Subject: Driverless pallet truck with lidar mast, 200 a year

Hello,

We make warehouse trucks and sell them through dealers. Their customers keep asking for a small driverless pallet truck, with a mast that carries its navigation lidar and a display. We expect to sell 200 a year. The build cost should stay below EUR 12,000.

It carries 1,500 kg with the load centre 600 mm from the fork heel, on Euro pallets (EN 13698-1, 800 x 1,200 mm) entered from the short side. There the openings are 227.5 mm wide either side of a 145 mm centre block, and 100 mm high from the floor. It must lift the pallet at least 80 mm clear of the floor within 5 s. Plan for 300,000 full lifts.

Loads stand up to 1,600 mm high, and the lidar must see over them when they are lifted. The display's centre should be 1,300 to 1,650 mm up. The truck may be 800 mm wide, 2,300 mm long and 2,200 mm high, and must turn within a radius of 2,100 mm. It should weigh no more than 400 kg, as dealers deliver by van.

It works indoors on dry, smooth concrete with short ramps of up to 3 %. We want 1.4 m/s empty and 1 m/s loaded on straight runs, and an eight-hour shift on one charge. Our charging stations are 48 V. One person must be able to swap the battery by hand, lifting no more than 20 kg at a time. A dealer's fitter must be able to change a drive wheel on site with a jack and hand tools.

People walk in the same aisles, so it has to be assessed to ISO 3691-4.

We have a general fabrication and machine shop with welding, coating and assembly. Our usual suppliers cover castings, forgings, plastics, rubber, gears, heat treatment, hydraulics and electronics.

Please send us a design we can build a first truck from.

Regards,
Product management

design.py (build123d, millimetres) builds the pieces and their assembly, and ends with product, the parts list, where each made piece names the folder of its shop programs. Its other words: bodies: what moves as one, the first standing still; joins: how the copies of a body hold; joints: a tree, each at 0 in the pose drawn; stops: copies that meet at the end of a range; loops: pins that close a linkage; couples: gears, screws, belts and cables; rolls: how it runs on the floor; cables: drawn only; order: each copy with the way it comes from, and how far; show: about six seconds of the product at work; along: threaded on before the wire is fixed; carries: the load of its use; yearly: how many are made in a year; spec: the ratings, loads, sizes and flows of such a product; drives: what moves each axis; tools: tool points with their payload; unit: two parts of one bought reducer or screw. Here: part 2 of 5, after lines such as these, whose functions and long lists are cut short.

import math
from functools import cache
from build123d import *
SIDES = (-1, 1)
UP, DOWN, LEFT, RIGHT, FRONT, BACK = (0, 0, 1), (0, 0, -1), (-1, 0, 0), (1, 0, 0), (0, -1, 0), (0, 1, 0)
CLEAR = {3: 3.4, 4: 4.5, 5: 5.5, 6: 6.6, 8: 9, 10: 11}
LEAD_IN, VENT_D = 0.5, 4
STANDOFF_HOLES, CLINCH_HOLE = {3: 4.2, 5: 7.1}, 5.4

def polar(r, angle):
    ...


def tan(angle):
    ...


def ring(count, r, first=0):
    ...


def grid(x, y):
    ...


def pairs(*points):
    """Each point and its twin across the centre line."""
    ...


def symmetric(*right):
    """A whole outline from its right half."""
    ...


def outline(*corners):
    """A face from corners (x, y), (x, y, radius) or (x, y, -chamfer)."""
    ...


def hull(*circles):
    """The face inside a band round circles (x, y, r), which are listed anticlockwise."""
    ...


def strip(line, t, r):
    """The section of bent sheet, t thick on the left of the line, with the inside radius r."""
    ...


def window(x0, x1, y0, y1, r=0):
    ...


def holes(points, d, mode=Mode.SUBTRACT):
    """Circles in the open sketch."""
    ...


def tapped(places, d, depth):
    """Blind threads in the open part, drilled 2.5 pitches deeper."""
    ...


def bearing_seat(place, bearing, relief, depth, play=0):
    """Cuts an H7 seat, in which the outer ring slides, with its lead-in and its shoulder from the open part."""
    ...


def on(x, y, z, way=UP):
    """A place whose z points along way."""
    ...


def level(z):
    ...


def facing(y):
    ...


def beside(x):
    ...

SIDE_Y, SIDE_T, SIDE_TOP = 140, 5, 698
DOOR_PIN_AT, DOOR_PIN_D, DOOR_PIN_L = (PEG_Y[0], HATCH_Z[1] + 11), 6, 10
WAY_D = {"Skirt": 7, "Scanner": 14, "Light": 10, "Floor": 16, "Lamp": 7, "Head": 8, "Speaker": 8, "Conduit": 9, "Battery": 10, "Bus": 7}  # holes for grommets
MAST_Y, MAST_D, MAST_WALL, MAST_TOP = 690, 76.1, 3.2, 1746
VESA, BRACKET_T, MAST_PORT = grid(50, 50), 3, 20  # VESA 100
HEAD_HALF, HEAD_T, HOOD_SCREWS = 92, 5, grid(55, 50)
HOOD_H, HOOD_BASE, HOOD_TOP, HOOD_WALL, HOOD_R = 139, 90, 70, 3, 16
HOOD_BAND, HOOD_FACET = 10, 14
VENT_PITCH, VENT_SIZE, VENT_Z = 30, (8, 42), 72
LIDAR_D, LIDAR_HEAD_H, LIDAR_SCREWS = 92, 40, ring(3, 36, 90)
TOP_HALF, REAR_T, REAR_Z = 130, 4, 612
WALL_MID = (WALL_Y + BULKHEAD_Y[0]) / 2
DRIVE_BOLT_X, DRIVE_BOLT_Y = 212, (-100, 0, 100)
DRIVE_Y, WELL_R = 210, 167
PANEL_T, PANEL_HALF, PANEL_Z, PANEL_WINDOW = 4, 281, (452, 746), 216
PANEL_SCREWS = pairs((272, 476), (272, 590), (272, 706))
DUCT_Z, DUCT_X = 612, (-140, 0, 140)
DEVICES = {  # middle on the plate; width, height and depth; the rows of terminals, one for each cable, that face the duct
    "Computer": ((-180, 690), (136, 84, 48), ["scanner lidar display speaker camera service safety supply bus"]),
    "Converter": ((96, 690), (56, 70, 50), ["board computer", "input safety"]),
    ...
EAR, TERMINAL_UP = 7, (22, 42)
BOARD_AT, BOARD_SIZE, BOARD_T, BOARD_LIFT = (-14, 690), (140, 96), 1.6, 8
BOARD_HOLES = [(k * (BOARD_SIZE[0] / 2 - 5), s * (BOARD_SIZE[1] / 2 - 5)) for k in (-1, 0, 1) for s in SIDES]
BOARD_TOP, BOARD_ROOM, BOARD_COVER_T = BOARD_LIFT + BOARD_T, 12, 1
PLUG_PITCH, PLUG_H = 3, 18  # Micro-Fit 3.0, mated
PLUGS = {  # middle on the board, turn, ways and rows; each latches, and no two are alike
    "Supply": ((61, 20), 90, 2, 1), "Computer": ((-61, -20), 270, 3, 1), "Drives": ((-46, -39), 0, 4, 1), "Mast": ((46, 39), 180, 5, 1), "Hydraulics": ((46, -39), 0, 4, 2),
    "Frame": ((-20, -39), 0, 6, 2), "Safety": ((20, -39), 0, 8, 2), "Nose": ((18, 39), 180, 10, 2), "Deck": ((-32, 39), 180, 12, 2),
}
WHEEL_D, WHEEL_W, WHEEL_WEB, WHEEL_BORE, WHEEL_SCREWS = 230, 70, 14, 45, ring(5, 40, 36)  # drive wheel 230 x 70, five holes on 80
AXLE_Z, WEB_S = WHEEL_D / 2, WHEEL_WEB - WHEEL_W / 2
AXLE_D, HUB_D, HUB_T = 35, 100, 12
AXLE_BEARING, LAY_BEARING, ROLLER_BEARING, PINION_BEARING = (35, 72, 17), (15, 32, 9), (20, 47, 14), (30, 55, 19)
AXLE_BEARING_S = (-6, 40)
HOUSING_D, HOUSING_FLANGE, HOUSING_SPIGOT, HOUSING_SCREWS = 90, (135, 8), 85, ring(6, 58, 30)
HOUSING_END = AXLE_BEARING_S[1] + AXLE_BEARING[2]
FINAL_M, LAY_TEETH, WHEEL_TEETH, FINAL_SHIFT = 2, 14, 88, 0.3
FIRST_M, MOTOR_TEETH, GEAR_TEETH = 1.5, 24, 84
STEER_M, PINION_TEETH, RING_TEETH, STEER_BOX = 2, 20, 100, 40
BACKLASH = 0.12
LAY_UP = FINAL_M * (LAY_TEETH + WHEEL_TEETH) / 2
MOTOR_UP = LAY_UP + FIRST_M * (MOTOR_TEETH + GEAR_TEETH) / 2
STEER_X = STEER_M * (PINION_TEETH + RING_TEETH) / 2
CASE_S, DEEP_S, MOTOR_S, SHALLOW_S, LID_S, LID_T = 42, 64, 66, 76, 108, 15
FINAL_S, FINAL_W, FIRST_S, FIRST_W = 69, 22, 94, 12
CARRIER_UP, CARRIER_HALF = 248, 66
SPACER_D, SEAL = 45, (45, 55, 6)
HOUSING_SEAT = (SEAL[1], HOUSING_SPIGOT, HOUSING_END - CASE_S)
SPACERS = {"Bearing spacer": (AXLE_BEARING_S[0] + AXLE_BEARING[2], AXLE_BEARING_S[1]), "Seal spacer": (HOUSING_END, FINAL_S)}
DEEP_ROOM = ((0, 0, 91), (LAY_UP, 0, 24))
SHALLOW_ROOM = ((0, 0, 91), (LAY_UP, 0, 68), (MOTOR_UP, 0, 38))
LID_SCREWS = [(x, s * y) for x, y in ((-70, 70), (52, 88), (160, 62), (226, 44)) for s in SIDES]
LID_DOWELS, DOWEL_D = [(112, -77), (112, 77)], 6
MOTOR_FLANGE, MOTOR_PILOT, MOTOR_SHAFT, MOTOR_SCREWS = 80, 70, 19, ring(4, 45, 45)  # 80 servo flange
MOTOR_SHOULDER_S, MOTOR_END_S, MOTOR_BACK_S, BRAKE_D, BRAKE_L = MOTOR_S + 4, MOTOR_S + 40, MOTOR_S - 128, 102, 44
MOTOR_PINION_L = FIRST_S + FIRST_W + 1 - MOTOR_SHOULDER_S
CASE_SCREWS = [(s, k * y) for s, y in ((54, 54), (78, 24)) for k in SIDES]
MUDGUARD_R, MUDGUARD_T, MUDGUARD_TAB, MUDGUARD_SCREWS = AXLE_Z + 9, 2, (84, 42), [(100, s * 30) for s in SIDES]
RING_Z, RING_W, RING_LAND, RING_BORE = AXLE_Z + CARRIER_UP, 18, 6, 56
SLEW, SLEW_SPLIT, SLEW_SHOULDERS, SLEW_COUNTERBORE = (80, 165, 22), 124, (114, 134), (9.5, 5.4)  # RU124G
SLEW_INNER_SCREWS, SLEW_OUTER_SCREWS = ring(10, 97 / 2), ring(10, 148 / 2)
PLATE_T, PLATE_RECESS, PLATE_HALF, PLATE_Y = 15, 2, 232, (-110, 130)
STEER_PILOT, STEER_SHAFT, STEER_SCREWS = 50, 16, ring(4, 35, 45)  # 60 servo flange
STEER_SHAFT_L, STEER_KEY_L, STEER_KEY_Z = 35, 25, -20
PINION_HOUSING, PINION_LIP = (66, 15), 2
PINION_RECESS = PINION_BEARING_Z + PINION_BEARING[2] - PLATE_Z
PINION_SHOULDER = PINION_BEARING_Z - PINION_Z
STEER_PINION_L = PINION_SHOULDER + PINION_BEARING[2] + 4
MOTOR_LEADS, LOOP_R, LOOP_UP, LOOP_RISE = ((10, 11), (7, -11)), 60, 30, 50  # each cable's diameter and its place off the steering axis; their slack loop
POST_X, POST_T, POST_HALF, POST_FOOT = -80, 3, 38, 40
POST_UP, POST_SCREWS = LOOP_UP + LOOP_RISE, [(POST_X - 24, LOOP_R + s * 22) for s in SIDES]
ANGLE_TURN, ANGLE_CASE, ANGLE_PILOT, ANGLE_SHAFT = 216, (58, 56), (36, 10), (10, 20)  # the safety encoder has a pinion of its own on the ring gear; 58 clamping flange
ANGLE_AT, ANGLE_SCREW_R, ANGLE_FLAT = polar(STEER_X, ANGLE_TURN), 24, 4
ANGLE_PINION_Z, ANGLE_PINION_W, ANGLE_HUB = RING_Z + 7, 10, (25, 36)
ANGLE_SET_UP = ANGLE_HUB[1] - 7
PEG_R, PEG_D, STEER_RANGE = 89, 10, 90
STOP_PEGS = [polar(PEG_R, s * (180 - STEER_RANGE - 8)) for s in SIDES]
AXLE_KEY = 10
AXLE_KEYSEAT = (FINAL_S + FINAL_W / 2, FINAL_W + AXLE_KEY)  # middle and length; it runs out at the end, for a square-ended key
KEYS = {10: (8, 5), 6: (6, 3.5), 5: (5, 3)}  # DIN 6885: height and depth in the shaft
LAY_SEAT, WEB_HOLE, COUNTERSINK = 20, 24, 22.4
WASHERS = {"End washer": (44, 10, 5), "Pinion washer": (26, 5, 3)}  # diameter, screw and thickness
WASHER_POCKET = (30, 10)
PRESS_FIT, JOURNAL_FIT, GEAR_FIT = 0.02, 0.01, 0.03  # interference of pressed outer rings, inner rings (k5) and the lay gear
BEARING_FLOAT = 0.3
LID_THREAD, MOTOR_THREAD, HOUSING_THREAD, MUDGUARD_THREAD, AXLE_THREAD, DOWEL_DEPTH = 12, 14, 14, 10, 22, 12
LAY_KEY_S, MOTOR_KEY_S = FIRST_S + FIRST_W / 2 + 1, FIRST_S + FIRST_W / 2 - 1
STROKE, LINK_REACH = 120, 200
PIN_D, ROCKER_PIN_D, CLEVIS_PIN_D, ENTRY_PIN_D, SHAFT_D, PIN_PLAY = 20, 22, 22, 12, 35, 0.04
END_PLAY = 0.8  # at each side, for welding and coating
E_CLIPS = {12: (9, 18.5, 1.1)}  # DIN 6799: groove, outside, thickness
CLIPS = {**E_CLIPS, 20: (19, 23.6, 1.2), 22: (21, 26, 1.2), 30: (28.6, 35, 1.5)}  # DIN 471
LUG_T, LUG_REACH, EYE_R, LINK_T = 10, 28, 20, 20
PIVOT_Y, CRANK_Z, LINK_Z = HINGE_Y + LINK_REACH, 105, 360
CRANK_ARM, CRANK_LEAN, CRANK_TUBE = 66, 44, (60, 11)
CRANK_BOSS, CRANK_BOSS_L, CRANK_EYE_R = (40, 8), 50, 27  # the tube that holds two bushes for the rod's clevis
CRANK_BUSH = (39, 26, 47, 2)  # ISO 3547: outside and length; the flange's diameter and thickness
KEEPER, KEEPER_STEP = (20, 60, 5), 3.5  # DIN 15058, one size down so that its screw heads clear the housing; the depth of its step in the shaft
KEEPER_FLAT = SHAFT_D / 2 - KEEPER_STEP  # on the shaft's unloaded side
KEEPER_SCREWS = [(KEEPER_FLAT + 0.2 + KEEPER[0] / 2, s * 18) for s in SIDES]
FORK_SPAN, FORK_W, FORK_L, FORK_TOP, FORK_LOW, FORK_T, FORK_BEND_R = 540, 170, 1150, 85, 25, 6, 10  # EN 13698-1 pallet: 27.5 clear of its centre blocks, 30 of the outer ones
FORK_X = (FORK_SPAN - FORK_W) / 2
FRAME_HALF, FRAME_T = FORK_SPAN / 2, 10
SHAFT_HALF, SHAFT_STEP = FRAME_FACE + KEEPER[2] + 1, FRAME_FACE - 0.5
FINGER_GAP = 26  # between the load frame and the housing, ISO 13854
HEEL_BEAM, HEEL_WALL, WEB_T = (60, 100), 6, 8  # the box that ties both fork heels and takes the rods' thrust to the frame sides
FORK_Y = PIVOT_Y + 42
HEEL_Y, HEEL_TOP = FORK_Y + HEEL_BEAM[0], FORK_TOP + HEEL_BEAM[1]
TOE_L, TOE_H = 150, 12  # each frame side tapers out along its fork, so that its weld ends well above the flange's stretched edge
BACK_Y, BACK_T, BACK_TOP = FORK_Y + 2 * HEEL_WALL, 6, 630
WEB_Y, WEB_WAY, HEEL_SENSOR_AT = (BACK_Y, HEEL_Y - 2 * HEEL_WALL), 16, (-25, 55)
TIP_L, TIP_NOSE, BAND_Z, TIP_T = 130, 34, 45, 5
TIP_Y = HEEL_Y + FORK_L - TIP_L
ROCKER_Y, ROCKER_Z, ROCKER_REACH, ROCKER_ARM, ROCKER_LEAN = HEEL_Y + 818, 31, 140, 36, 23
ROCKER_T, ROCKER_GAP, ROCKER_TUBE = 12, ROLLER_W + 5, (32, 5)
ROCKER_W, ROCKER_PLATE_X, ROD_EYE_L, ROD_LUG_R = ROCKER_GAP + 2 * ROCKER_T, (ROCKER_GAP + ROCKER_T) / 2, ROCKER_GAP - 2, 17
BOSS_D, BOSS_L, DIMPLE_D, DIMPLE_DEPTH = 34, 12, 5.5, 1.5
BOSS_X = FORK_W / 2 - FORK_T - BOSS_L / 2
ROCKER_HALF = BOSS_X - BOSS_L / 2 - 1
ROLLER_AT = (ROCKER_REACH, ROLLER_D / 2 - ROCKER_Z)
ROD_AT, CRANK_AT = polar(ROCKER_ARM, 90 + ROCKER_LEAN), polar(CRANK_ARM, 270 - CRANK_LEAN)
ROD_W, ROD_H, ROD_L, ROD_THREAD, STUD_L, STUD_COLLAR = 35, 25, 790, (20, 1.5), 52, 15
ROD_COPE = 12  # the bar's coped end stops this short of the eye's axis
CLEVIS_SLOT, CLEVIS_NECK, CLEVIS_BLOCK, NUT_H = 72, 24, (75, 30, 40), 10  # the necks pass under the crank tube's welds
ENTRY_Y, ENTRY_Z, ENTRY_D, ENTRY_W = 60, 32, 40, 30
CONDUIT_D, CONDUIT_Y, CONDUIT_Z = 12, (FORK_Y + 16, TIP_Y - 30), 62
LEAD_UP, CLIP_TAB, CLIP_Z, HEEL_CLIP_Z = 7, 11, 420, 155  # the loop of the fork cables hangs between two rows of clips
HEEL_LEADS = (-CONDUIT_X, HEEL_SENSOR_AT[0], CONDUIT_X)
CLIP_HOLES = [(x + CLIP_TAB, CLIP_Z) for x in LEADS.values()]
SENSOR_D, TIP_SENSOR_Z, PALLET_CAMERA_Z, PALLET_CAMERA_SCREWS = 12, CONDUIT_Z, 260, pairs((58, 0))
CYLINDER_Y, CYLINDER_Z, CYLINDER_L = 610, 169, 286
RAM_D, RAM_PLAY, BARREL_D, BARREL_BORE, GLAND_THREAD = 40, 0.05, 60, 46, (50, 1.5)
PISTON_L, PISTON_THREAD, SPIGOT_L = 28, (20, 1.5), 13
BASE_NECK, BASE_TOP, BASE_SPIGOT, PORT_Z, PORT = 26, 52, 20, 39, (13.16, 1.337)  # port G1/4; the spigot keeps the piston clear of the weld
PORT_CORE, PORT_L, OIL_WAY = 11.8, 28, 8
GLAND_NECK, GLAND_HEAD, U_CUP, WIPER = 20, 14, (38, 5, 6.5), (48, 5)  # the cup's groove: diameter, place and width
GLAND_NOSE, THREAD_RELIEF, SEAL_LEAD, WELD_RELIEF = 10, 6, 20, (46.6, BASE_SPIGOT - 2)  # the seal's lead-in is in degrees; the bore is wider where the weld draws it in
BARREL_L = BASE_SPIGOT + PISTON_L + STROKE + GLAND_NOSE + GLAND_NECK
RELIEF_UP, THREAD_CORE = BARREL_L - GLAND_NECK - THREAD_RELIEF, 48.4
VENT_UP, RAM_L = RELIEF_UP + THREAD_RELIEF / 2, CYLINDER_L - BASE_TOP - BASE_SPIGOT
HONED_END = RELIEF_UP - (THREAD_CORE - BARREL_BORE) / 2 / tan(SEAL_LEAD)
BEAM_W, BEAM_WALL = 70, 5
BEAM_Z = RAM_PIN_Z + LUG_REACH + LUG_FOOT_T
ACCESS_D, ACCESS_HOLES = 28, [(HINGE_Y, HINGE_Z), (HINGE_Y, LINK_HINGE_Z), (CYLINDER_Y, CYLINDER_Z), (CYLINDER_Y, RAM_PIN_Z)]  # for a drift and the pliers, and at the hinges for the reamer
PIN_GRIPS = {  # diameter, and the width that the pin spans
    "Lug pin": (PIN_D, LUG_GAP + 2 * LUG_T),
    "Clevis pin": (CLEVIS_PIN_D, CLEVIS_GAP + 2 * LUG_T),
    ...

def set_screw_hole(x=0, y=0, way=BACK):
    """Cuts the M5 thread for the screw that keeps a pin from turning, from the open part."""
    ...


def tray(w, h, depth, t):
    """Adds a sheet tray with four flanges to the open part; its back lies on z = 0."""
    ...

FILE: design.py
def make_hood():
    with BuildPart() as hood:
        for wall, mode in ((0, Mode.ADD), (HOOD_WALL, Mode.SUBTRACT)):
            for z in (0, HOOD_BAND, HOOD_H - wall):
                half = HOOD_BASE + (HOOD_TOP - HOOD_BASE) * max(z - HOOD_BAND, 0) / (HOOD_H - HOOD_BAND) - wall
                with BuildSketch(level(z)):
                    add(outline(*((x, y, wall / 2 - HOOD_FACET) for x, y in symmetric((half, -half), (half, half)))))
            loft(ruled=True, mode=mode)
        with BuildSketch():  # screw posts
            holes(HOOD_SCREWS, 14, Mode.ADD)
        extrude(amount=HOOD_H - HOOD_WALL)
        with BuildSketch():
            holes(HOOD_SCREWS, 6, Mode.ADD)
        extrude(amount=14, mode=Mode.SUBTRACT)
        with BuildSketch(level(HOOD_H)):
            Circle(LIDAR_D / 2 + 1)
        extrude(amount=-HOOD_WALL, mode=Mode.SUBTRACT)
        for s in SIDES:
            with BuildSketch(facing(s * (HOOD_TOP - 5))), Locations((0, VENT_Z)), GridLocations(VENT_PITCH, 0, 4, 1):
                SlotOverall(VENT_SIZE[1], VENT_SIZE[0], rotation=90)
            extrude(amount=-s * 30, mode=Mode.SUBTRACT)
    return hood.part


# ---------------------------------------------------------------- steered drive unit
@cache
def gear_face(module, teeth, shift=0.0):
    """Involute teeth at 20 degrees, one of them on +x."""
    pitch = module * teeth / 2
    base, tip, root = pitch * math.cos(math.radians(20)), pitch + module * (1 + shift), pitch - module * (1.25 - shift)

    def half_tooth(r):
        slant = math.acos(min(base / r, 1))
        thick = module * (math.pi / 2 + 2 * shift * tan(20)) - BACKLASH
        return math.degrees(thick / (2 * pitch) + tan(20) - math.radians(20) - math.tan(slant) + slant)

    radii, step, edges = (root, (root + tip) / 2, tip), 360 / teeth, []
    for k in range(teeth):
        rise, fall, following = ([polar(r, at * step + s * half_tooth(r)) for r in radii] for at, s in ((k, -1), (k, 1), (k + 1, -1)))
        edges += [Edge.make_three_point_arc(*rise), Edge.make_three_point_arc(rise[2], polar(tip, k * step), fall[2]),
                  Edge.make_three_point_arc(*reversed(fall)), Edge.make_three_point_arc(fall[0], polar(root, (k + 0.5) * step), following[0])]
    return Face(Wire(edges))


def keyway_depth(bore, key):
    return bore / 2 + KEYS[key][0] - KEYS[key][1] + 0.3


def keyed_bore(bore, key, length):
    """Cuts a bore with lead-ins and a DIN 6885 keyway from the open part."""
    section = Plane.XZ * outline((0, 0), (bore / 2 + LEAD_IN, 0), (bore / 2, LEAD_IN), (bore / 2, length - LEAD_IN), (bore / 2 + LEAD_IN, length), (0, length))
    revolve(section, mode=Mode.SUBTRACT)
    extrude(window(0, keyway_depth(bore, key), -key / 2, key / 2), length, dir=UP, mode=Mode.SUBTRACT)


def keyseat_face(d, key, length, middle):
    return beside(d / 2 - KEYS[key][1]) * hull(*((0, middle + s * (length - key) / 2, key / 2) for s in SIDES))


def keyseat(d, key, length, middle):
    """Cuts a keyseat on +x from the open shaft."""
    extrude(keyseat_face(d, key, length, middle), key, dir=RIGHT, mode=Mode.SUBTRACT)


def make_wheel_gear():
    with BuildPart() as gear:
        with BuildSketch():
            add(gear_face(FINAL_M, WHEEL_TEETH, -FINAL_SHIFT))
            holes(ring(6, 52, 30), WEB_HOLE)
        extrude(amount=FINAL_W)
        keyed_bore(AXLE_D, AXLE_KEY, FINAL_W)
    return gear.part


def make_lay_gear():
    with BuildPart() as gear:
        with BuildSketch():
            add(gear_face(FIRST_M, GEAR_TEETH))
        extrude(amount=FIRST_W)
        keyed_bore(LAY_SEAT, 6, FIRST_W)
    return gear.part


def make_motor_pinion():
    """Slides onto the motor's shaft; the end screw clamps its hub to the shaft's shoulder."""
    with BuildPart() as pinion:
        with BuildSketch():
            add(gear_face(FIRST_M, MOTOR_TEETH))
        extrude(amount=FIRST_W + 2)
        with BuildSketch():
            Circle(15)
        extrude(amount=MOTOR_PINION_L)
        keyed_bore(MOTOR_SHAFT, 6, MOTOR_PINION_L)
    return pinion.part


def make_lay_shaft():
    journal, seat, width = (LAY_BEARING[0] + JOURNAL_FIT) / 2, LAY_SEAT / 2, LAY_BEARING[2]
    with BuildPart() as shaft:
        with BuildSketch(Plane.XZ):
            add(outline((0, DEEP_S - width), (journal, DEEP_S - width, -LEAD_IN), (journal, DEEP_S), (seat, DEEP_S), (seat, FINAL_S - 1),
                        (seat + 1.5, FINAL_S - 1), (seat + 1.5, FIRST_S), (seat + GEAR_FIT / 2, FIRST_S), (seat + GEAR_FIT / 2, LID_S, -LEAD_IN), (journal, LID_S),
                        (journal, LID_S + width, -LEAD_IN), (0, LID_S + width)))
        revolve()
        with BuildSketch(level(FINAL_S - 1)):
            add(gear_face(FINAL_M, LAY_TEETH, FINAL_SHIFT))
        extrude(amount=FINAL_W + 2)
        keyseat(LAY_SEAT, 6, FIRST_W, LAY_KEY_S)
    return shaft.part


def axle_profile():
    r, spigot, end = (AXLE_D + JOURNAL_FIT) / 2, (WHEEL_BORE - 0.05) / 2, FINAL_S + FINAL_W - 0.5
    start, back = WEB_S - WHEEL_WEB + 2, WEB_S + HUB_T
    return outline((0, start), (spigot, start, -1), (spigot, WEB_S), (HUB_D / 2, WEB_S, -1), (HUB_D / 2, back, -1), (SPACER_D / 2, back), (SPACER_D / 2, AXLE_BEARING_S[0]),
                   (r, AXLE_BEARING_S[0]), (r, end, -1), (0, end))


def make_axle():
    with BuildPart() as axle:
        with BuildSketch(Plane.XZ):
            add(axle_profile())
        revolve()
        with BuildSketch(level(WEB_S)):
            holes(WHEEL_SCREWS, 10, Mode.ADD)
        extrude(amount=HUB_T, mode=Mode.SUBTRACT)
        keyseat(AXLE_D, AXLE_KEY, AXLE_KEYSEAT[1], AXLE_KEYSEAT[0])
        tapped([Pos(0, 0, FINAL_S + FINAL_W - 0.5)], 10, AXLE_THREAD)
    return axle.part


def make_axle_housing():
    """Holds both axle bearings in one bore. The one under the wheel is pressed in, the other slides."""
    (near, far), (_, outside, width), (flange, thick) = AXLE_BEARING_S, AXLE_BEARING, HOUSING_FLANGE
    pressed, way, spigot = (outside - PRESS_FIT) / 2, outside / 2 - 5, (HOUSING_SPIGOT - 0.03) / 2
    with BuildPart() as housing:
        with BuildSketch(Plane.XZ):
            add(outline((pressed, near, -LEAD_IN), (HOUSING_D / 2, near, -1), (HOUSING_D / 2, CASE_S - thick), (flange / 2, CASE_S - thick), (flange / 2, CASE_S), (spigot, CASE_S),
                        (spigot, HOUSING_END, -1), (outside / 2, HOUSING_END, -LEAD_IN), (outside / 2, far - BEARING_FLOAT), (way, far - BEARING_FLOAT), (way, near + width),
                        (pressed, near + width)))
        revolve()
        with Locations(*((x, y, CASE_S) for x, y in HOUSING_SCREWS)):
            Hole(CLEAR[8] / 2, thick)
    return housing.part


def make_spacer(name):
    r, length = AXLE_D / 2 + 0.05, SPACERS[name][1] - SPACERS[name][0]
    with BuildPart() as spacer:
        with BuildSketch(Plane.XZ):
            add(outline((r, 0, -0.3), (SPACER_D / 2, 0, -LEAD_IN), (SPACER_D / 2, length, -LEAD_IN), (r, length, -0.3)))
        revolve()
    return spacer.part


def make_washer(name):
    d, screw, thick = WASHERS[name]
    with BuildPart() as washer:
        with BuildSketch():
            Circle(d / 2)
            holes([(0, 0)], CLEAR[screw])
        extrude(amount=thick)
    return washer.part


def case_outline():
    """The gear case and its lid, with the axle at the origin and x up."""
    return outline((CARRIER_UP, -CARRIER_HALF), (CARRIER_UP, CARRIER_HALF), (52, 99, 40), (-52, 99, 30), (-98, 46, 30), (-98, -46, 30), (-52, -99, 30), (52, -99, 40))


def room(circles):
    return hull(*circles, *reversed(circles[1:-1]))


def motor_pocket():
    half = MOTOR_FLANGE / 2 + 2
    return window(MOTOR_UP - half, CARRIER_UP + 20, -half, half, 6)


def make_gear_case():
    with BuildPart() as case:
        with BuildSketch(level(CASE_S)):
            add(case_outline())
        extrude(amount=LID_S - CASE_S)
        for circles, floor in ((SHALLOW_ROOM, SHALLOW_S), (DEEP_ROOM, DEEP_S)):
            extrude(level(floor) * room(circles), LID_S - floor, dir=UP, mode=Mode.SUBTRACT)
        extrude(level(CASE_S) * motor_pocket(), MOTOR_S - CASE_S, dir=UP, mode=Mode.SUBTRACT)
        bearing_seat(on(0, 0, CASE_S, DOWN), HOUSING_SEAT, SEAL[1], DEEP_S - CASE_S, play=BEARING_FLOAT)
        bearing_seat(Pos(LAY_UP, 0, DEEP_S), LAY_BEARING, LAY_BEARING[1] - 6, LAY_BEARING[2] + 1.5)
        with Locations((MOTOR_UP, 0, SHALLOW_S)):
            Hole(MOTOR_PILOT / 2, SHALLOW_S - MOTOR_S)
        tapped([on(MOTOR_UP + x, y, MOTOR_S, DOWN) for x, y in MOTOR_SCREWS], 6, MOTOR_THREAD)
        tapped([Pos(x, y, LID_S) for x, y in LID_SCREWS], 5, LID_THREAD)
        tapped([on(x, y, CASE_S, DOWN) for x, y in HOUSING_SCREWS], 8, HOUSING_THREAD)
        tapped([on(x, y, CASE_S, DOWN) for x, y in MUDGUARD_SCREWS], 5, MUDGUARD_THREAD)
        tapped([on(CARRIER_UP, y, s, RIGHT) for s, y in CASE_SCREWS], 10, 20)
        with Locations(*((x, y, LID_S) for x, y in LID_DOWELS)):
            CounterBoreHole(DOWEL_D / 2 - 0.1, DOWEL_D / 2, DOWEL_DEPTH, DOWEL_DEPTH + 1)
    return case.part


def dowel_slot():
    """The second dowel only clocks the lid."""
    x, y = LID_DOWELS[1]
    return hull(*((x, y + s, DOWEL_D / 2) for s in SIDES))


def make_gear_lid():
    """Closes the greased case; its face takes liquid sealant."""
    with BuildPart() as lid:
        with BuildSketch():
            add(case_outline())
            holes(LID_SCREWS, CLEAR[5])
            holes(LID_DOWELS[:1], DOWEL_D)
            add(dowel_slot(), mode=Mode.SUBTRACT)
        extrude(amount=LID_T)
        bearing_seat(on(LAY_UP, 0, 0, DOWN), LAY_BEARING, LAY_BEARING[1] - 6, LAY_BEARING[2] + 1.5, play=BEARING_FLOAT)
        with Locations(on(MOTOR_UP, 0, 0, DOWN)):
            Hole(WASHER_POCKET[0] / 2, WASHER_POCKET[1])
    return lid.part


def make_mudguard():
    """Keeps what the tyre throws from the steering gears and the electrics."""
    corner, (low, half), side = round(MUDGUARD_R * tan(22.5)), MUDGUARD_TAB, CASE_S - 3 * MUDGUARD_T
    with BuildPart() as guard:
        with BuildSketch(level(-side)):
            add(strip([(up, y) for y, up in symmetric((-MUDGUARD_R, corner / 2), (-MUDGUARD_R, corner), (-corner, MUDGUARD_R))], MUDGUARD_T, MUDGUARD_T))
        extrude(amount=2 * side)
        with BuildSketch(Plane.XZ):
            add(strip([(MUDGUARD_R, 0), (MUDGUARD_R, CASE_S), (low, CASE_S)], MUDGUARD_T, MUDGUARD_T))
        extrude(amount=half, both=True)
        with Locations(*((x, y, CASE_S) for x, y in MUDGUARD_SCREWS)):
            Hole(CLEAR[5] / 2, MUDGUARD_T)
    return guard.part


def make_ring_gear():
    top = RING_W + RING_LAND
    with BuildPart() as gear:
        with BuildSketch():
            add(gear_face(STEER_M, RING_TEETH))
        extrude(amount=RING_W)
        with BuildSketch(Plane.XZ):
            add(outline((0, RING_W), (SLEW_SHOULDERS[0] / 2, RING_W), (SLEW_SHOULDERS[0] / 2, top), (SLEW[0] / 2 - 0.02, top), (SLEW[0] / 2 - 0.02, top + 5, -1), (0, top + 5)))
        revolve()
        with Locations((0, 0, top + 5)):
            Hole(RING_BORE / 2, top + 5)
        with Locations(*((-s, y, RING_W) for s, y in CASE_SCREWS)):
            CounterSinkHole(CLEAR[10] / 2, COUNTERSINK / 2, RING_W, 90)
        tapped([Pos(x, y, top) for x, y in SLEW_INNER_SCREWS], 5, 11)
        with Locations((-PEG_R, 0, RING_W)):
            Hole(PEG_D / 2, RING_W)
    return gear.part


def make_steering_pinion():
    """Runs in a bearing of its own and hangs in it by a circlip, so that the gearbox gives only torque."""
    journal, (groove, _, thick), top = (PINION_BEARING[0] + JOURNAL_FIT) / 2, CLIPS[PINION_BEARING[0]], PINION_SHOULDER + PINION_BEARING[2]
    with BuildPart() as pinion:
        with BuildSketch():
            add(gear_face(STEER_M, PINION_TEETH))
        extrude(amount=RING_W + 2)
        with BuildSketch(Plane.XZ):
            add(outline((0, 0), (17, 0), (17, PINION_SHOULDER), (journal, PINION_SHOULDER), (journal, top), (groove / 2, top), (groove / 2, top + thick + 0.1),
                        (journal, top + thick + 0.1), (journal, STEER_PINION_L, -LEAD_IN), (0, STEER_PINION_L)))
        revolve()
        keyed_bore(STEER_SHAFT, 5, STEER_PINION_L)
    return pinion.part


def make_angle_pinion():
    """Turns only the safety encoder. Its set screw bears on the shaft's flat."""
    (hub, length), r = ANGLE_HUB, ANGLE_SHAFT[0] / 2
    with BuildPart() as pinion:
        with BuildSketch():
            add(gear_face(STEER_M, PINION_TEETH))
        extrude(amount=ANGLE_PINION_W)
        with BuildSketch():
            Circle(hub / 2)
        extrude(amount=length)
        with Locations((0, 0, length)):
            CounterSinkHole(r, r + LEAD_IN, length, 90)
        with Locations(on(hub / 2, 0, ANGLE_SET_UP, RIGHT)):
            Hole(2.5, hub / 2)
    return pinion.part


def make_pinion_housing():
    """The bearing stands out of it into the drive plate, and so centres it under the gearbox."""
    side, thick = PINION_HOUSING
    with BuildPart() as housing:
        with BuildSketch():
            RectangleRounded(side, side, 7)
            holes(STEER_SCREWS, CLEAR[5])
        extrude(amount=-thick)
        bearing_seat(Pos(0, 0, 0), PINION_BEARING, PINION_BEARING[1] - 7, thick, play=-PINION_RECESS)
    return housing.part


def make_cable_post():
    """Holds the fixed end of the motor cables' loop."""
    with BuildPart() as post:
        with BuildSketch(Plane.XZ):
            add(strip([(POST_X - POST_FOOT, 0), (POST_X, 0), (POST_X, POST_UP + POST_HALF)], POST_T, POST_T))
        extrude(amount=POST_HALF, both=True)
        with Locations(on(POST_X, 0, POST_UP, RIGHT)):
            Hole(RING_BORE / 2, POST_T)
        with Locations(*((x, y - LOOP_R, POST_T) for x, y in POST_SCREWS)):
            Hole(CLEAR[6] / 2, POST_T)
    return post.part


def make_drive_plate():
    with BuildPart() as plate:
        with BuildSketch():
            add(window(-PLATE_HALF, PLATE_HALF, *PLATE_Y, 15))
            holes([(0, 0)], SLEW_SHOULDERS[1])
            holes([(STEER_X + x, y) for x, y in STEER_SCREWS], CLEAR[5])
            holes(SLEW_OUTER_SCREWS, 5)
            holes([ANGLE_AT], ANGLE_PILOT[0])
            with Locations(ANGLE_AT):
                holes(ring(3, ANGLE_SCREW_R, ANGLE_TURN), CLEAR[4])
            holes(POST_SCREWS, 6)
            holes(STOP_PEGS, PEG_D)
            holes(pairs(*((DRIVE_BOLT_X, WALL_MID - DRIVE_Y + y) for y in DRIVE_BOLT_Y)), CLEAR[10])
        extrude(amount=PLATE_T)
        with BuildSketch():
            Circle(SLEW[1] / 2 + 0.02)
        extrude(amount=PLATE_RECESS, mode=Mode.SUBTRACT)
        bearing_seat(on(STEER_X, 0, 0, DOWN), PINION_BEARING, STEER_PILOT, PLATE_T, play=PINION_RECESS + BEARING_FLOAT - PINION_BEARING[2])
    return plate.part


# ---------------------------------------------------------------- load frame and linkage
def make_fork():
    half, hinge = FORK_W / 2, ROCKER_Y - FORK_Y
    with BuildPart() as fork:
        with BuildSketch(Plane.XZ):
            add(strip(symmetric((half, ROCKER_Z - 19), (half, FORK_TOP)), FORK_T, FORK_BEND_R))
        extrude(amount=FORK_Y - TIP_Y)
        with BuildSketch(Plane.YZ):  # the flanges keep their full depth only at the rocker's pin
            add(outline((-10, 0), (TIP_Y, 0), (TIP_Y, FORK_LOW), (hinge + 80, FORK_LOW, 40), (hinge + 25, ROCKER_Z - 19), (hinge - 25, ROCKER_Z - 19), (hinge - 80, FORK_LOW, 40), (-10, FORK_LOW)))
            holes([(hinge, ROCKER_Z)], ROCKER_PIN_D, Mode.ADD)
        extrude(amount=half, both=True, mode=Mode.SUBTRACT)
        with BuildSketch(level(FORK_TOP)), Locations((0, hinge)):
            wide, narrow = ROCKER_W / 2 + 1.5, ROD_W / 2 + 5
            add(outline(*symmetric((narrow, -110, 8), (narrow, -40, 8), (wide, -40, 8), (wide, ROCKER_REACH + 30, 8))))
        extrude(amount=-FORK_T, mode=Mode.SUBTRACT)
    return fork.part


def make_conduit():
    """Carries the tip sensor's cable past the rod and the rocker."""
    with BuildPart() as tube:
        with BuildSketch():
            Circle(CONDUIT_D / 2)
            holes([(0, 0)], WAY_D["Conduit"])
        extrude(amount=CONDUIT_Y[1] - CONDUIT_Y[0])
    return tube.part


def tip_line():
    return symmetric((FORK_W / 2, 0), (FORK_W / 2, 28), (TIP_NOSE, TIP_L))


def make_tip_plate():
    with BuildPart() as plate:
        with BuildSketch():
            add(outline(*((x, y, 2 * TIP_T + 1 if y else 0) for x, y in tip_line())))
        extrude(amount=-FORK_T)
    return plate.part


def make_tip_band():
    with BuildPart() as band:
        with BuildSketch(level(BAND_Z)):
            add(strip(tip_line(), TIP_T, TIP_T + 1))
        extrude(amount=FORK_TOP - FORK_T - BAND_Z)
        with BuildSketch(facing(TIP_L)):
            holes([(0, TIP_SENSOR_Z)], SENSOR_D, Mode.ADD)
        extrude(amount=TIP_T, mode=Mode.SUBTRACT)
    return band.part


def make_entry_lug():
    top = FORK_TOP - FORK_T - ENTRY_Z
    with BuildPart() as lug:
        with BuildSketch():
            Circle(13)
            add(outline(*symmetric((13, 0), (20, top))))
            holes([(0, 0)], ENTRY_PIN_D)
        extrude(amount=TIP_T / 2, both=True)
    return lug.part


def make_entry_roller():
    r, half = ENTRY_PIN_D / 2 + 0.1, ENTRY_W / 2
    with BuildPart() as roller:
        with BuildSketch(Plane.XZ):
            add(outline((r, -half, -LEAD_IN), (ENTRY_D / 2, -half, -2), (ENTRY_D / 2, half, -2), (r, half, -LEAD_IN)))
        revolve()
    return roller.part


def make_heel_beam():
    (depth, height), r = HEEL_BEAM, 2 * HEEL_WALL
    with BuildPart() as beam:
        with BuildSketch(Plane.YZ):
            RectangleRounded(depth, height, r)
            RectangleRounded(depth - r, height - r, HEEL_WALL, mode=Mode.SUBTRACT)
        extrude(amount=FRAME_HALF, both=True)
        with BuildSketch():  # vents for welding and coating
            holes(pairs((55, 0)), 2 * VENT_D, Mode.ADD)
        extrude(amount=-height, mode=Mode.SUBTRACT)
        with BuildSketch(Plane.XZ):
            holes([(x + CLIP_TAB, HEEL_CLIP_Z - FORK_TOP - height / 2) for x in HEEL_LEADS], 4, Mode.ADD)
        extrude(amount=depth, mode=Mode.SUBTRACT)
    return beam.part

def make_heel_web():
    """Two of these hang the forks' inner flanges from the heel beam. The rear one holds the pallet sensor; the front one, turned round, lets its cable through."""
    inside, (x, z) = FORK_X - FORK_W / 2, HEEL_SENSOR_AT
    with BuildPart() as web:
        with BuildSketch(Plane.XZ):
            add(window(-inside, inside, FORK_LOW, FORK_TOP))
            holes([(x, z)], SENSOR_D)
            holes([(-x, z)], WEB_WAY)
        extrude(amount=WEB_T)
    return web.part


def make_back_plate():
    with BuildPart() as plate:
        with BuildSketch(Plane.XZ):
            add(outline(*symmetric((FRAME_HALF, HEEL_TOP), (FRAME_HALF, BACK_TOP, 40))))
            with Locations((0, PALLET_CAMERA_Z)):
                SlotOverall(90, 20, mode=Mode.SUBTRACT)
                holes(PALLET_CAMERA_SCREWS, 5)
            holes(CLIP_HOLES, 4)
        extrude(amount=-BACK_T)
    return plate.part


def make_frame_side():
    front, top, knee = CYLINDER_Y - BEAM_W / 2 - 3, BEAM_Z + BEAM_W + 8, REAR_Z - STROKE - FINGER_GAP
    toe, bend = HEEL_Y + TOE_L, FORK_TOP - FORK_T - FORK_BEND_R
    with BuildPart() as side:
        with BuildSketch(Plane.YZ):
            add(outline((PIVOT_Y - 62, FORK_LOW + 25, 20), (FORK_Y, FORK_LOW + 5), (HEEL_Y, FORK_LOW + 5, 60), (toe, bend - TOE_H, 5), (toe, bend, 5), (HEEL_Y, FORK_TOP - 2),
                        (HEEL_Y, HEEL_TOP + 12, 15), (BACK_Y + BACK_T, HEEL_TOP + 100, 40), (BACK_Y + BACK_T, knee, 10), (PIVOT_Y + 5, knee, 20),
                        (CYLINDER_Y + 55, top, 20), (front, top, 8), (front, BEAM_Z - 8, 8),
                        (CYLINDER_Y + 40, BEAM_Z - 8, 30), (PIVOT_Y - 62, LINK_Z + 40, 60)))
            holes([(PIVOT_Y, CRANK_Z)], SHAFT_D)
            holes([(PIVOT_Y + y, CRANK_Z + z) for y, z in KEEPER_SCREWS], 8)
            holes([(PIVOT_Y, LINK_Z)], PIN_D)
        extrude(amount=FRAME_T / 2, both=True)
    return side.part


def make_cross_beam():
    with BuildPart() as beam:
        with BuildSketch(Plane.YZ):
            RectangleRounded(BEAM_W, BEAM_W, 2 * BEAM_WALL)
            RectangleRounded(BEAM_W - 2 * BEAM_WALL, BEAM_W - 2 * BEAM_WALL, BEAM_WALL, mode=Mode.SUBTRACT)
        extrude(amount=FRAME_HALF, both=True)
        with BuildSketch():  # vents for welding and coating
            holes(pairs((FRAME_HALF - 60, 0)), 2 * VENT_D, Mode.ADD)
        extrude(amount=-BEAM_W, mode=Mode.SUBTRACT)
    return beam.part


def make_crank_plate():
    with BuildPart() as plate:
        with BuildSketch():
            add(hull((0, 0, CRANK_TUBE[0] / 2 + 8), (-LINK_REACH, STROKE / 2, EYE_R), (*CRANK_AT, CRANK_EYE_R)))
            holes([(0, 0)], CRANK_TUBE[0] + 0.4)
            holes([CRANK_AT], CRANK_BOSS[0] + 0.4)
            holes([(-LINK_REACH, STROKE / 2)], PIN_D + 3)
        extrude(amount=LINK_T / 2, both=True)
    return plate.part


def make_bush_tube(outside, pin, length):
    with BuildPart() as tube:
        with BuildSketch():
            Circle(outside / 2)
            holes([(0, 0)], pin + 3)
        extrude(amount=length / 2, both=True)
    return tube.part


def make_crank_boss():
    return make_bush_tube(CRANK_BOSS[0], CLEVIS_PIN_D, CRANK_BOSS_L)


def make_crank_tube():
    r, bore, seat = CRANK_TUBE[0] / 2, CRANK_TUBE[0] / 2 - CRANK_TUBE[1], CRANK_BUSH[0] / 2
    end = FRAME_HALF - CRANK_BUSH[3] - END_PLAY
    floor = end - CRANK_BUSH[1]
    with BuildPart() as tube:
        with BuildSketch(Plane.XZ):
            add(outline((r, -end), (r, end), (seat, end, -LEAD_IN), (seat, floor), (bore, floor), (bore, -floor), (seat, -floor), (seat, -end, -LEAD_IN)))
        revolve()
    return tube.part


def make_crank_shaft():
    """A keeper plate in the step at each end stops it turning and sliding."""
    r = (SHAFT_D - PIN_PLAY) / 2
    with BuildPart() as shaft:
        with BuildSketch(Plane.XZ):
            add(outline((0, -SHAFT_HALF), (r, -SHAFT_HALF, -1), (r, SHAFT_HALF, -1), (0, SHAFT_HALF)))
        revolve()
        with BuildSketch(Plane.XZ):
            for s in SIDES:
                add(window(KEEPER_FLAT, SHAFT_D, s * SHAFT_STEP, s * SHAFT_HALF))
        extrude(amount=r, both=True, mode=Mode.SUBTRACT)
    return shaft.part


def make_keeper_plate():
    with BuildPart() as plate:
        with BuildSketch():
            with Locations((KEEPER_SCREWS[0][0], 0)):
                RectangleRounded(*KEEPER[:2], 2)
            holes(KEEPER_SCREWS, CLEAR[8])
        extrude(amount=KEEPER[2] / 2, both=True)
    return plate.part


def make_guide_link():
    eyes = [(0, 0), (-LINK_REACH, STROKE / 2)]
    with BuildPart() as link:
        with BuildSketch():
            add(hull(*((*eye, EYE_R) for eye in eyes)))
            holes(eyes, PIN_D + 3)
        extrude(amount=LINK_T / 2, both=True)
    return link.part


def make_clevis_cheek():
    neck = CLEVIS_NECK / 2
    with BuildPart() as cheek:
        with BuildSketch():
            add(hull((0, 0, EYE_R), (EYE_R + neck, 0, neck)))
            add(window(0, CLEVIS_SLOT, -neck, neck))
            holes([(0, 0)], CLEVIS_PIN_D)
        extrude(amount=LUG_T / 2, both=True)
        set_screw_hole()
    return cheek.part


def make_clevis_block():
    with BuildPart() as block:
        with BuildSketch():
            Rectangle(CLEVIS_BLOCK[1], CLEVIS_BLOCK[0])
            holes([(0, 0)], ROD_THREAD[0])
        extrude(amount=CLEVIS_BLOCK[2])
    return block.part


def make_rod_bar():
    with BuildPart() as bar:
        with BuildSketch():
            RectangleRounded(ROD_H, ROD_W, 1)
        extrude(amount=ROD_L)
        with BuildSketch(Plane.XZ):
            holes([(0, ROD_L + ROD_COPE)], ROCKER_TUBE[0], Mode.ADD)
        extrude(amount=ROD_W, both=True, mode=Mode.SUBTRACT)
    return bar.part


def make_rod_eye():
    """Of the same tube as the rocker's hub, with a bush at each end."""
    return make_bush_tube(ROCKER_TUBE[0], PIN_D, ROD_EYE_L)


def make_rod_stud():
    """Its collar is bevelled for a butt weld to the bar."""
    r, end = ROD_THREAD[0] / 2, STUD_COLLAR + STUD_L
    with BuildPart() as stud:
        with BuildSketch(Plane.XZ):
            add(outline((0, 0), (ROD_H / 2, 0, -3), (ROD_H / 2, STUD_COLLAR), (r, STUD_COLLAR), (r, end, -1), (0, end)))
        revolve()
    return stud.part


def make_rocker_plate():
    with BuildPart() as plate:
        with BuildSketch():
            add(hull((0, 0, 21), (*ROLLER_AT, 19), (*ROD_AT, ROD_LUG_R)))
            holes([(0, 0)], ROCKER_TUBE[0] + 0.4)
            holes([ROLLER_AT, ROD_AT], PIN_D)
        extrude(amount=ROCKER_T / 2, both=True)
        set_screw_hole(*ROLLER_AT)
        set_screw_hole(*ROD_AT)
    return plate.part


def make_rocker_tube():
    return make_bush_tube(ROCKER_TUBE[0], ROCKER_PIN_D, 2 * ROCKER_HALF)


def make_rocker_boss():
    """Widens the fork's flange under the rocker pin, and holds the screw that locks it."""
    with BuildPart() as boss:
        with BuildSketch():
            Circle(BOSS_D / 2)
            holes([(0, 0)], ROCKER_PIN_D)
        extrude(amount=BOSS_L / 2, both=True)
        set_screw_hole()
    return boss.part


def make_flush_pin(d, end, dimple):
    """A set screw seats in each dimple."""
    r = (d - PIN_PLAY) / 2
    with BuildPart() as pin:
        with BuildSketch(Plane.XZ):
            add(outline((0, -end), (r, -end, -1), (r, end, -1), (0, end)))
        revolve()
        with Locations(*(on(0, r, s * dimple, BACK) for s in SIDES)):
            Hole(DIMPLE_D / 2, DIMPLE_DEPTH)
    return pin.part


def make_rocker_pin():
    """Ends inside the fork's flanks, so that no pallet catches on it."""
    return make_flush_pin(ROCKER_PIN_D, FORK_W / 2 - 0.5, BOSS_X)


def make_pin(name):
    """A ground pin with a clip groove at each end."""
    d, grip = PIN_GRIPS[name]
    groove, _, thick = CLIPS[d]
    r, near = (d - PIN_PLAY) / 2, grip / 2 + END_PLAY
    far = near + thick + (0.05 if d in E_CLIPS else 0.1)
    end = math.ceil(far + max(d / 8, 2.5))
    half = [(r, near), (groove / 2, near), (groove / 2, far), (r, far), (r, end, -1), (0, end)]
    with BuildPart() as pin:
        with BuildSketch(Plane.XZ):
            add(outline(*half, *((p[0], -p[1], *p[2:]) for p in reversed(half))))
        revolve()
    return pin.part


def make_rod_pin():
    """Stands still in the rocker's plates; the rod's eye turns on it."""
    return make_flush_pin(PIN_D, ROCKER_W / 2, ROCKER_PLATE_X)


# ---------------------------------------------------------------- lift cylinder, with its lower pin at the origin
def base_profile():
    r, top = BARREL_BORE / 2 - 0.05, BASE_TOP + BASE_SPIGOT
    return outline((0, -EYE_R), (RAM_D / 2, -EYE_R, -2), (RAM_D / 2, BASE_NECK), (BARREL_D / 2, BASE_NECK), (BARREL_D / 2, BASE_TOP, -2), (r, BASE_TOP), (r, top, -1), (0, top))


def make_cylinder_base():
    top = BASE_TOP + BASE_SPIGOT
    with BuildPart() as base:
        with BuildSketch(Plane.XZ):
            add(base_profile())
        revolve()
        with BuildSketch(Plane.YZ):
            Circle((PIN_D + 3) / 2)
        extrude(amount=RAM_D, both=True, mode=Mode.SUBTRACT)
        with Locations(on(0, -BARREL_D / 2, PORT_Z, FRONT)):
            CounterBoreHole(PORT_CORE / 2, PORT[0] / 2, PORT_L, BARREL_D / 2 + 5)
        with Locations((0, 0, top)):
            Hole(OIL_WAY / 2, top - PORT_Z)
    return base.part


def make_cylinder_barrel():
    """The breather opens into the thread's relief, where the seal's lip doesn't reach on its way in."""
    r, bore, (wide, length) = GLAND_THREAD[0] / 2, BARREL_BORE / 2, WELD_RELIEF
    with BuildPart() as barrel:
        with BuildSketch(Plane.XZ):
            add(outline((wide / 2, 0), (BARREL_D / 2, 0), (BARREL_D / 2, BARREL_L), (r, BARREL_L), (r, RELIEF_UP), (THREAD_CORE / 2, RELIEF_UP), (bore, HONED_END),
                        (bore, length), (wide / 2, length - 1)))
        revolve()
        with Locations(on(0, BARREL_D / 2, VENT_UP, BACK)):
            Hole(2.5, BARREL_D / 2)
    return barrel.part


def make_cylinder_gland():
    r, thread, nose, stop = RAM_D / 2, GLAND_THREAD[0] / 2, BARREL_BORE / 2 - 0.3, -GLAND_NECK - GLAND_NOSE
    with BuildPart() as gland:
        with BuildSketch(Plane.XZ):
            add(outline((r, stop, -LEAD_IN), (nose, stop, -LEAD_IN), (nose, -GLAND_NECK), (thread, -GLAND_NECK, -1), (thread, -4), (23.6, -4), (23.6, 0), (BARREL_D / 2, 0), (BARREL_D / 2, GLAND_HEAD, -1),
                        (WIPER[0] / 2, GLAND_HEAD), (WIPER[0] / 2, GLAND_HEAD - WIPER[1]), (r, GLAND_HEAD - WIPER[1])))
        revolve()
        with Locations(*(on(0, s * BARREL_D / 2, 6, (0, s, 0)) for s in SIDES)):  # for a hook spanner
            Hole(2.5, 3)
    return gland.part


def make_piston():
    r, (cup, low, width), floor = (BARREL_BORE - 2 * RAM_PLAY) / 2, U_CUP, PISTON_L - SPIGOT_L - 1
    thread, core = PISTON_THREAD[0] / 2, (PISTON_THREAD[0] - PISTON_THREAD[1]) / 2
    with BuildPart() as piston:
        with BuildSketch(Plane.XZ):
            add(outline((0, 0), (r, 0, -1), (r, low), (cup / 2, low), (cup / 2, low + width), (r, low + width), (r, PISTON_L, -LEAD_IN),
                        (thread, PISTON_L), (thread, floor), (core, floor), (core, floor - 3), (0, floor - 3 - core * tan(31))))
        revolve()
    return piston.part


def ram_profile(d):
    spigot, low, top = PISTON_THREAD[0] / 2, PISTON_L - SPIGOT_L, RAM_L + EYE_R
    return outline((0, low), (spigot, low, -1), (spigot, PISTON_L - 3), (spigot - 1.2, PISTON_L - 3), (spigot - 1.2, PISTON_L), (d / 2, PISTON_L), (d / 2, top, -2), (0, top))


def make_ram():
    with BuildPart() as ram:
        with BuildSketch(Plane.XZ):
            add(ram_profile(RAM_D - RAM_PLAY))
        revolve()
        with BuildSketch(Plane.YZ):
            holes([(0, RAM_L)], PIN_D + 3, Mode.ADD)
        extrude(amount=RAM_D, both=True, mode=Mode.SUBTRACT)
    return ram.part


# ---------------------------------------------------------------- electrics
def ear_holes(name):
    """The two screws of a device, on the plate."""
    (x, z), (w, h, _), _ = DEVICES[name]
    return [(x + s * (w / 2 + EAR), z) if w > 100 else (x, z + s * (h / 2 + EAR)) for s in SIDES]


def plug_place(name):
    at, turn, _, _ = PLUGS[name]
    return Pos(*at) * Rot(0, 0, turn)


def plug_size(name):
    _, _, ways, rows = PLUGS[name]
    return PLUG_PITCH * ways / rows + 4, PLUG_PITCH * rows + 1.4


def make_electrics_plate():
    with BuildPart() as plate:
        with BuildSketch(Plane.XZ):
            add(outline(*symmetric((PANEL_HALF, PANEL_Z[0], 6), (PANEL_HALF, PANEL_Z[1], -30))))
            holes(PANEL_SCREWS, CLEAR[5])
            holes([p for name in DEVICES for p in ear_holes(name)], 4)
            holes([(BOARD_AT[0] + x, BOARD_AT[1] + z) for x, z in BOARD_HOLES], STANDOFF_HOLES[3])
            with Locations(*((x, DUCT_Z) for x in DUCT_X)):
                SlotOverall(100, 34, mode=Mode.SUBTRACT)
        extrude(amount=PANEL_T)
    return plate.part


def make_controller_board():
    with BuildPart() as board:
        with BuildSketch():
            Rectangle(*BOARD_SIZE)
            holes(BOARD_HOLES, 3.2)
        extrude(amount=BOARD_T)
    return board.part


def make_board_cover():
    """Drawn with its open side up; the plugs stand out through its windows."""
    with BuildPart() as cover:
        tray(BOARD_SIZE[0] + 10, BOARD_SIZE[1] + 10, BOARD_TOP + BOARD_ROOM, BOARD_COVER_T)
        with BuildSketch():
            holes(BOARD_HOLES, CLEAR[3], Mode.ADD)
            for name, ((x, y), turn, _, _) in PLUGS.items():
                with Locations((x, -y)):
                    RectangleRounded(plug_size(name)[0] + 3, plug_size(name)[1] + 6, 1, rotation=turn)
        extrude(amount=BOARD_COVER_T, mode=Mode.SUBTRACT)
    return cover.part


# ---------------------------------------------------------------- standard parts
def hex_socket(top, across, depth):
    extrude(level(top) * outline(*ring(6, across / math.sqrt(3))), depth, dir=DOWN, mode=Mode.SUBTRACT)


@cache
def make_cap_screw(d, length):
    head, key = {3: (5.5, 2.5), 4: (7, 3), 5: (8.5, 4), 6: (10, 5), 8: (13, 6), 10: (16, 8)}[d]
    with BuildPart() as screw:
        with BuildSketch(Plane.XZ):
            add(outline((0, -length), (d / 2, -length, -d / 10), (d / 2, 0), (head / 2, 0), (head / 2, d, -d / 10), (0, d)))
        revolve()
        hex_socket(d, key, d / 2)
    return screw.part


@cache
def make_button_screw(d, length):
    head, key = {4: (7.6, 2.5), 5: (9.5, 3), 6: (10.5, 4), 8: (14, 5)}[d]
    with BuildPart() as screw:
        with BuildSketch(Plane.XZ):
            add(outline((0, -length), (d / 2, -length, -d / 10), (d / 2, 0), (head / 2, 0), (head / 2, 0.55 * d, d / 2), (0, 0.55 * d)))
        revolve()
        hex_socket(0.55 * d, key, d / 3)
    return screw.part


@cache
def make_countersunk_screw(d, length):
    with BuildPart() as screw:
        with BuildSketch(Plane.XZ):
            add(outline((0, -length), (d / 2, -length, -d / 10), (d / 2, -0.62 * d), (1.12 * d, 0), (0, 0)))
        revolve()
        hex_socket(0, 0.6 * d, d / 3)
    return screw.part


@cache
def make_set_screw(length):
    with BuildPart() as screw:
        with BuildSketch(Plane.XZ):
            add(outline((0, -length), (2.5, -length, -0.75), (2.5, 0), (0, 0)))
        revolve()
        hex_socket(0, 2.5, 2)
    return screw.part


@cache
def make_sleeve(outside, bore, length, start=0):
    """Bushes, shims, washers, bearing rings, pins, standoffs and inserts."""
    with BuildPart() as sleeve:
        with BuildSketch(level(start)):
            Circle(outside / 2)
            if bore:
                Circle(bore / 2, mode=Mode.SUBTRACT)
        extrude(amount=length)
    return sleeve.part


def make_crank_bush():
    outside, length, flange, thick = CRANK_BUSH
    with BuildPart() as bush:
        add(make_sleeve(outside, SHAFT_D, length, thick - length))
        add(make_sleeve(flange, SHAFT_D, thick))
    return bush.part


def make_inner_ring(bore, outside, width):
    return make_sleeve(bore + 0.32 * (outside - bore), bore, width)


def make_outer_ring(bore, outside, width):
    return make_sleeve(outside, bore + 0.32 * (outside - bore) + 0.6, width)


@cache
def make_nut(d, across, height):
    with BuildPart() as nut:
        with BuildSketch():
            RegularPolygon(across / 2, 6, major_radius=False)
            holes([(0, 0)], d)
        extrude(amount=height)
    return nut.part


@cache
def make_nyloc_nut():
    with BuildPart() as nut:
        add(make_nut(5, 8, 4.7))
        add(make_sleeve(7.4, 5, 1.5, 4.7))
    return nut.part


@cache
def make_clinch_nut():
    with BuildPart() as nut:
        with BuildSketch(Plane.XZ):
            add(outline((2, -0.9), (2.7, -0.9), (2.7, 0), (3.95, 0), (3.95, 2), (2, 2)))
        revolve()
    return nut.part


@cache
def make_clip(pin):
    groove, outside, thick = CLIPS[pin]
    with BuildPart() as clip:
        with BuildSketch():
            Circle(outside / 2)
            holes([(0, 0)], groove)
            mouth = 0.42 * groove if pin in E_CLIPS else 1
            if pin not in E_CLIPS:  # eyes for the pliers
                eyes = [polar(groove / 2 + pin / 10 + 0.3, 180 + s * 16) for s in SIDES]
                holes(eyes, pin / 5 + 0.4, Mode.ADD)
                holes(eyes, 2)
            add(window(-outside, 0, -mouth, mouth), mode=Mode.SUBTRACT)
        extrude(amount=thick)
    return clip.part


@cache
def make_key(width, length, square=False):
    with BuildPart() as key:
        with BuildSketch(Plane.YZ):
            if square:
                Rectangle(width, length)
            else:
                SlotOverall(length, width, rotation=90)
        extrude(amount=KEYS[width][0])
    return key.part


@cache
def make_seal(bore, outside, width):
    """Lip seals, U-cups and wipers; the open side is at z = 0."""
    r, big = bore / 2, outside / 2
    with BuildPart() as seal:
        with BuildSketch(Plane.XZ):
            add(outline((r, 0), (r + 1.2, 0), (r + 1.4, width / 2), (big - 1.4, width / 2), (big - 1.2, 0), (big, 0), (big, width), (r, width)))
        revolve()
    return seal.part


def make_breather():
    with BuildPart() as breather:
        with BuildSketch(Plane.XZ):
            add(outline((1, -5), (2.5, -5), (2.5, 0), (4, 0), (4, 6, 2), (1, 6)))
        revolve()
    return breather.part


@cache
def make_cable_bush(hole, wall):
    r, squeeze = hole / 2, 0.25
    with BuildPart() as bush:
        with BuildSketch(Plane.XZ):
            add(outline((r - 1.2, -wall), (r + squeeze, -wall, -LEAD_IN), (r + squeeze, 0), (r + 2, 0), (r + 2, 1.5, 1), (r - 1.2, 1.5)))
        revolve()
    return bush.part


@cache
def make_access_plug():
    r = ACCESS_D / 2
    with BuildPart() as plug:
        with BuildSketch(Plane.XZ):
            add(outline((r - 1.5, -SIDE_T - 1), (r + 0.25, -SIDE_T - 1, -LEAD_IN), (r + 0.25, 0), (r + 2, 0), (r + 2, 1.5, 1), (0, 1.5), (0, 0), (r - 1.5, 0)))
        revolve()
    return plug.part


@cache
def make_door_pin():
    with BuildPart() as pin:
        with BuildSketch(Plane.XZ):
            add(outline((0, 0), (DOOR_PIN_D / 2, 0), (DOOR_PIN_D / 2, DOOR_PIN_L, -1), (0, DOOR_PIN_L)))
        revolve()
    return pin.part


@cache
def make_cable_grip():
    """A split rubber insert that grips both motor cables."""
    with BuildPart() as grip:
        with BuildSketch(Plane.XZ):
            add(outline((0, -18), (RING_BORE / 2 + 0.25, -18, -1), (RING_BORE / 2 + 0.25, 0), (RING_BORE / 2 + 3, 0), (RING_BORE / 2 + 3, 2), (0, 2)))
        revolve()
        for d, x in MOTOR_LEADS:
            with Locations((x, 0, 2)):
                Hole(d / 2, 20)
    return grip.part


@cache
def make_mast_grommet():
    """As it sits in the tube's wall."""
    r = MAST_D / 2
    with BuildPart() as grommet:
        for d, outside, inside in ((MAST_PORT, r, r - MAST_WALL), (MAST_PORT + 5, r + 1.5, r)):
            wall = Pos(0, 0, -MAST_PORT) * make_sleeve(2 * outside, 2 * inside, 2 * MAST_PORT)
            add(wall & on(0, 0, 0, FRONT) * make_sleeve(d, MAST_PORT - 3, MAST_D))
    return grommet.part


@cache
def make_cable_clip():
    with BuildPart() as clip:
        with BuildSketch(Plane.XZ):
            add(outline((-4, 0), (CLIP_TAB + 5, 0), (CLIP_TAB + 5, 2), (4, 2), (4, LEAD_UP + 4, 3.5), (-4, LEAD_UP + 4, 3.5)))
            holes([(0, LEAD_UP)], 4.5)
        extrude(amount=5, both=True)
        with Locations((CLIP_TAB, 0, 2)):
            Hole(CLEAR[4] / 2, 2)
    return clip.part


def make_cable_gland():
    with BuildPart() as gland:
        with BuildSketch(Plane.XZ):
            add(outline((3, -8), (6, -8), (6, 0), (8.3, 0), (8.3, 22, 4), (3, 22)))
        revolve()
    return gland.part


# ---------------------------------------------------------------- bought units: drive and lift
def make_traction_stator():
    half = MOTOR_FLANGE / 2
    with BuildPart() as stator:
        with BuildSketch(level(MOTOR_S)):
            RectangleRounded(MOTOR_FLANGE, MOTOR_FLANGE, 6)
            holes(MOTOR_SCREWS, CLEAR[6])
        extrude(amount=-8)
        with BuildSketch(level(MOTOR_S)):
            Circle(MOTOR_PILOT / 2 - 0.02)
        extrude(amount=3)
        with BuildSketch(level(MOTOR_S - 8)):
            Rectangle(MOTOR_FLANGE, MOTOR_FLANGE)
            holes(grid(half - 4, half - 4), 26)
        extrude(amount=-120)
        with BuildSketch(beside(half)):  # power and feedback plugs, on the steering axis
            holes([(0, x) for _, x in MOTOR_LEADS], 18, Mode.ADD)
        extrude(amount=14)
        with BuildSketch(Plane.XZ):
            add(outline((0, MOTOR_BACK_S), (6.05, MOTOR_BACK_S), (6.05, -54), (24, -54), (24, 50), (12.55, 50), (12.55, MOTOR_SHOULDER_S), (0, MOTOR_SHOULDER_S)))
        revolve(mode=Mode.SUBTRACT)
    return stator.part


def make_traction_rotor():
    tail = MOTOR_BACK_S - BRAKE_L - 14
    with BuildPart() as rotor:
        with BuildSketch(Plane.XZ):
            add(outline((0, tail), (6, tail), (6, -53.5), (23.4, -53.5), (23.4, 49.5), (12.5, 49.5), (12.5, MOTOR_SHOULDER_S), (MOTOR_SHAFT / 2, MOTOR_SHOULDER_S),
                        (MOTOR_SHAFT / 2, MOTOR_END_S, -LEAD_IN), (0, MOTOR_END_S)))
        revolve()
        keyseat(MOTOR_SHAFT, 6, FIRST_W, MOTOR_KEY_S)
        tapped([Pos(0, 0, MOTOR_END_S)], 5, 16)
    return rotor.part


def make_traction_brake():
    """With the lever that frees it for towing, and reliefs for a driver on the motor's screws."""
    with BuildPart() as brake:
        with BuildSketch(level(MOTOR_BACK_S)):
            Circle(BRAKE_D / 2)
            holes([(0, 0)], 12.1)
            holes([polar(BRAKE_D / 2 - 3, 45 + 90 * k) for k in range(4)], 18)
        extrude(amount=-BRAKE_L)
        with BuildSketch(facing(1 - BRAKE_D / 2)):
            holes([(0, MOTOR_BACK_S - BRAKE_L / 2)], 10, Mode.ADD)
        extrude(amount=60)
    return brake.part


def make_traction_encoder():
    face = MOTOR_BACK_S - BRAKE_L
    with BuildPart() as encoder:
        with BuildSketch(Plane.XZ):
            add(outline((6.05, face), (30, face), (30, face - 24, 4), (0, face - 24), (0, face - 15), (6.05, face - 15)))
        revolve()
    return encoder.part


def make_steering_gearbox():
    with BuildPart() as gearbox:
        with BuildSketch(Plane.XZ):
            add(outline((STEER_SHAFT / 2 + 0.05, -3), (STEER_PILOT / 2 - 0.02, -3), (STEER_PILOT / 2 - 0.02, 0), (30, 0), (30, 88), (6.05, 88), (6.05, 62), (24, 62),
                        (24, 16), (STEER_SHAFT / 2 + 0.05, 16)))
        revolve()
        for z in (0, 72):
            with BuildSketch(level(z)):
                RectangleRounded(62, 62, 5)
                holes([(0, 0)], 56)
            extrude(amount=16)
        tapped([on(x, y, 0, DOWN) for x, y in STEER_SCREWS], 5, 12)
    return gearbox.part


def make_steering_output():
    with BuildPart() as output:
        with BuildSketch(Plane.XZ):
            add(outline((0, -STEER_SHAFT_L), (STEER_SHAFT / 2, -STEER_SHAFT_L, -LEAD_IN), (STEER_SHAFT / 2, 16.3), (23, 16.3), (23, 44), (0, 44)))
        revolve()
        keyseat(STEER_SHAFT, 5, STEER_KEY_L, STEER_KEY_Z)
    return output.part
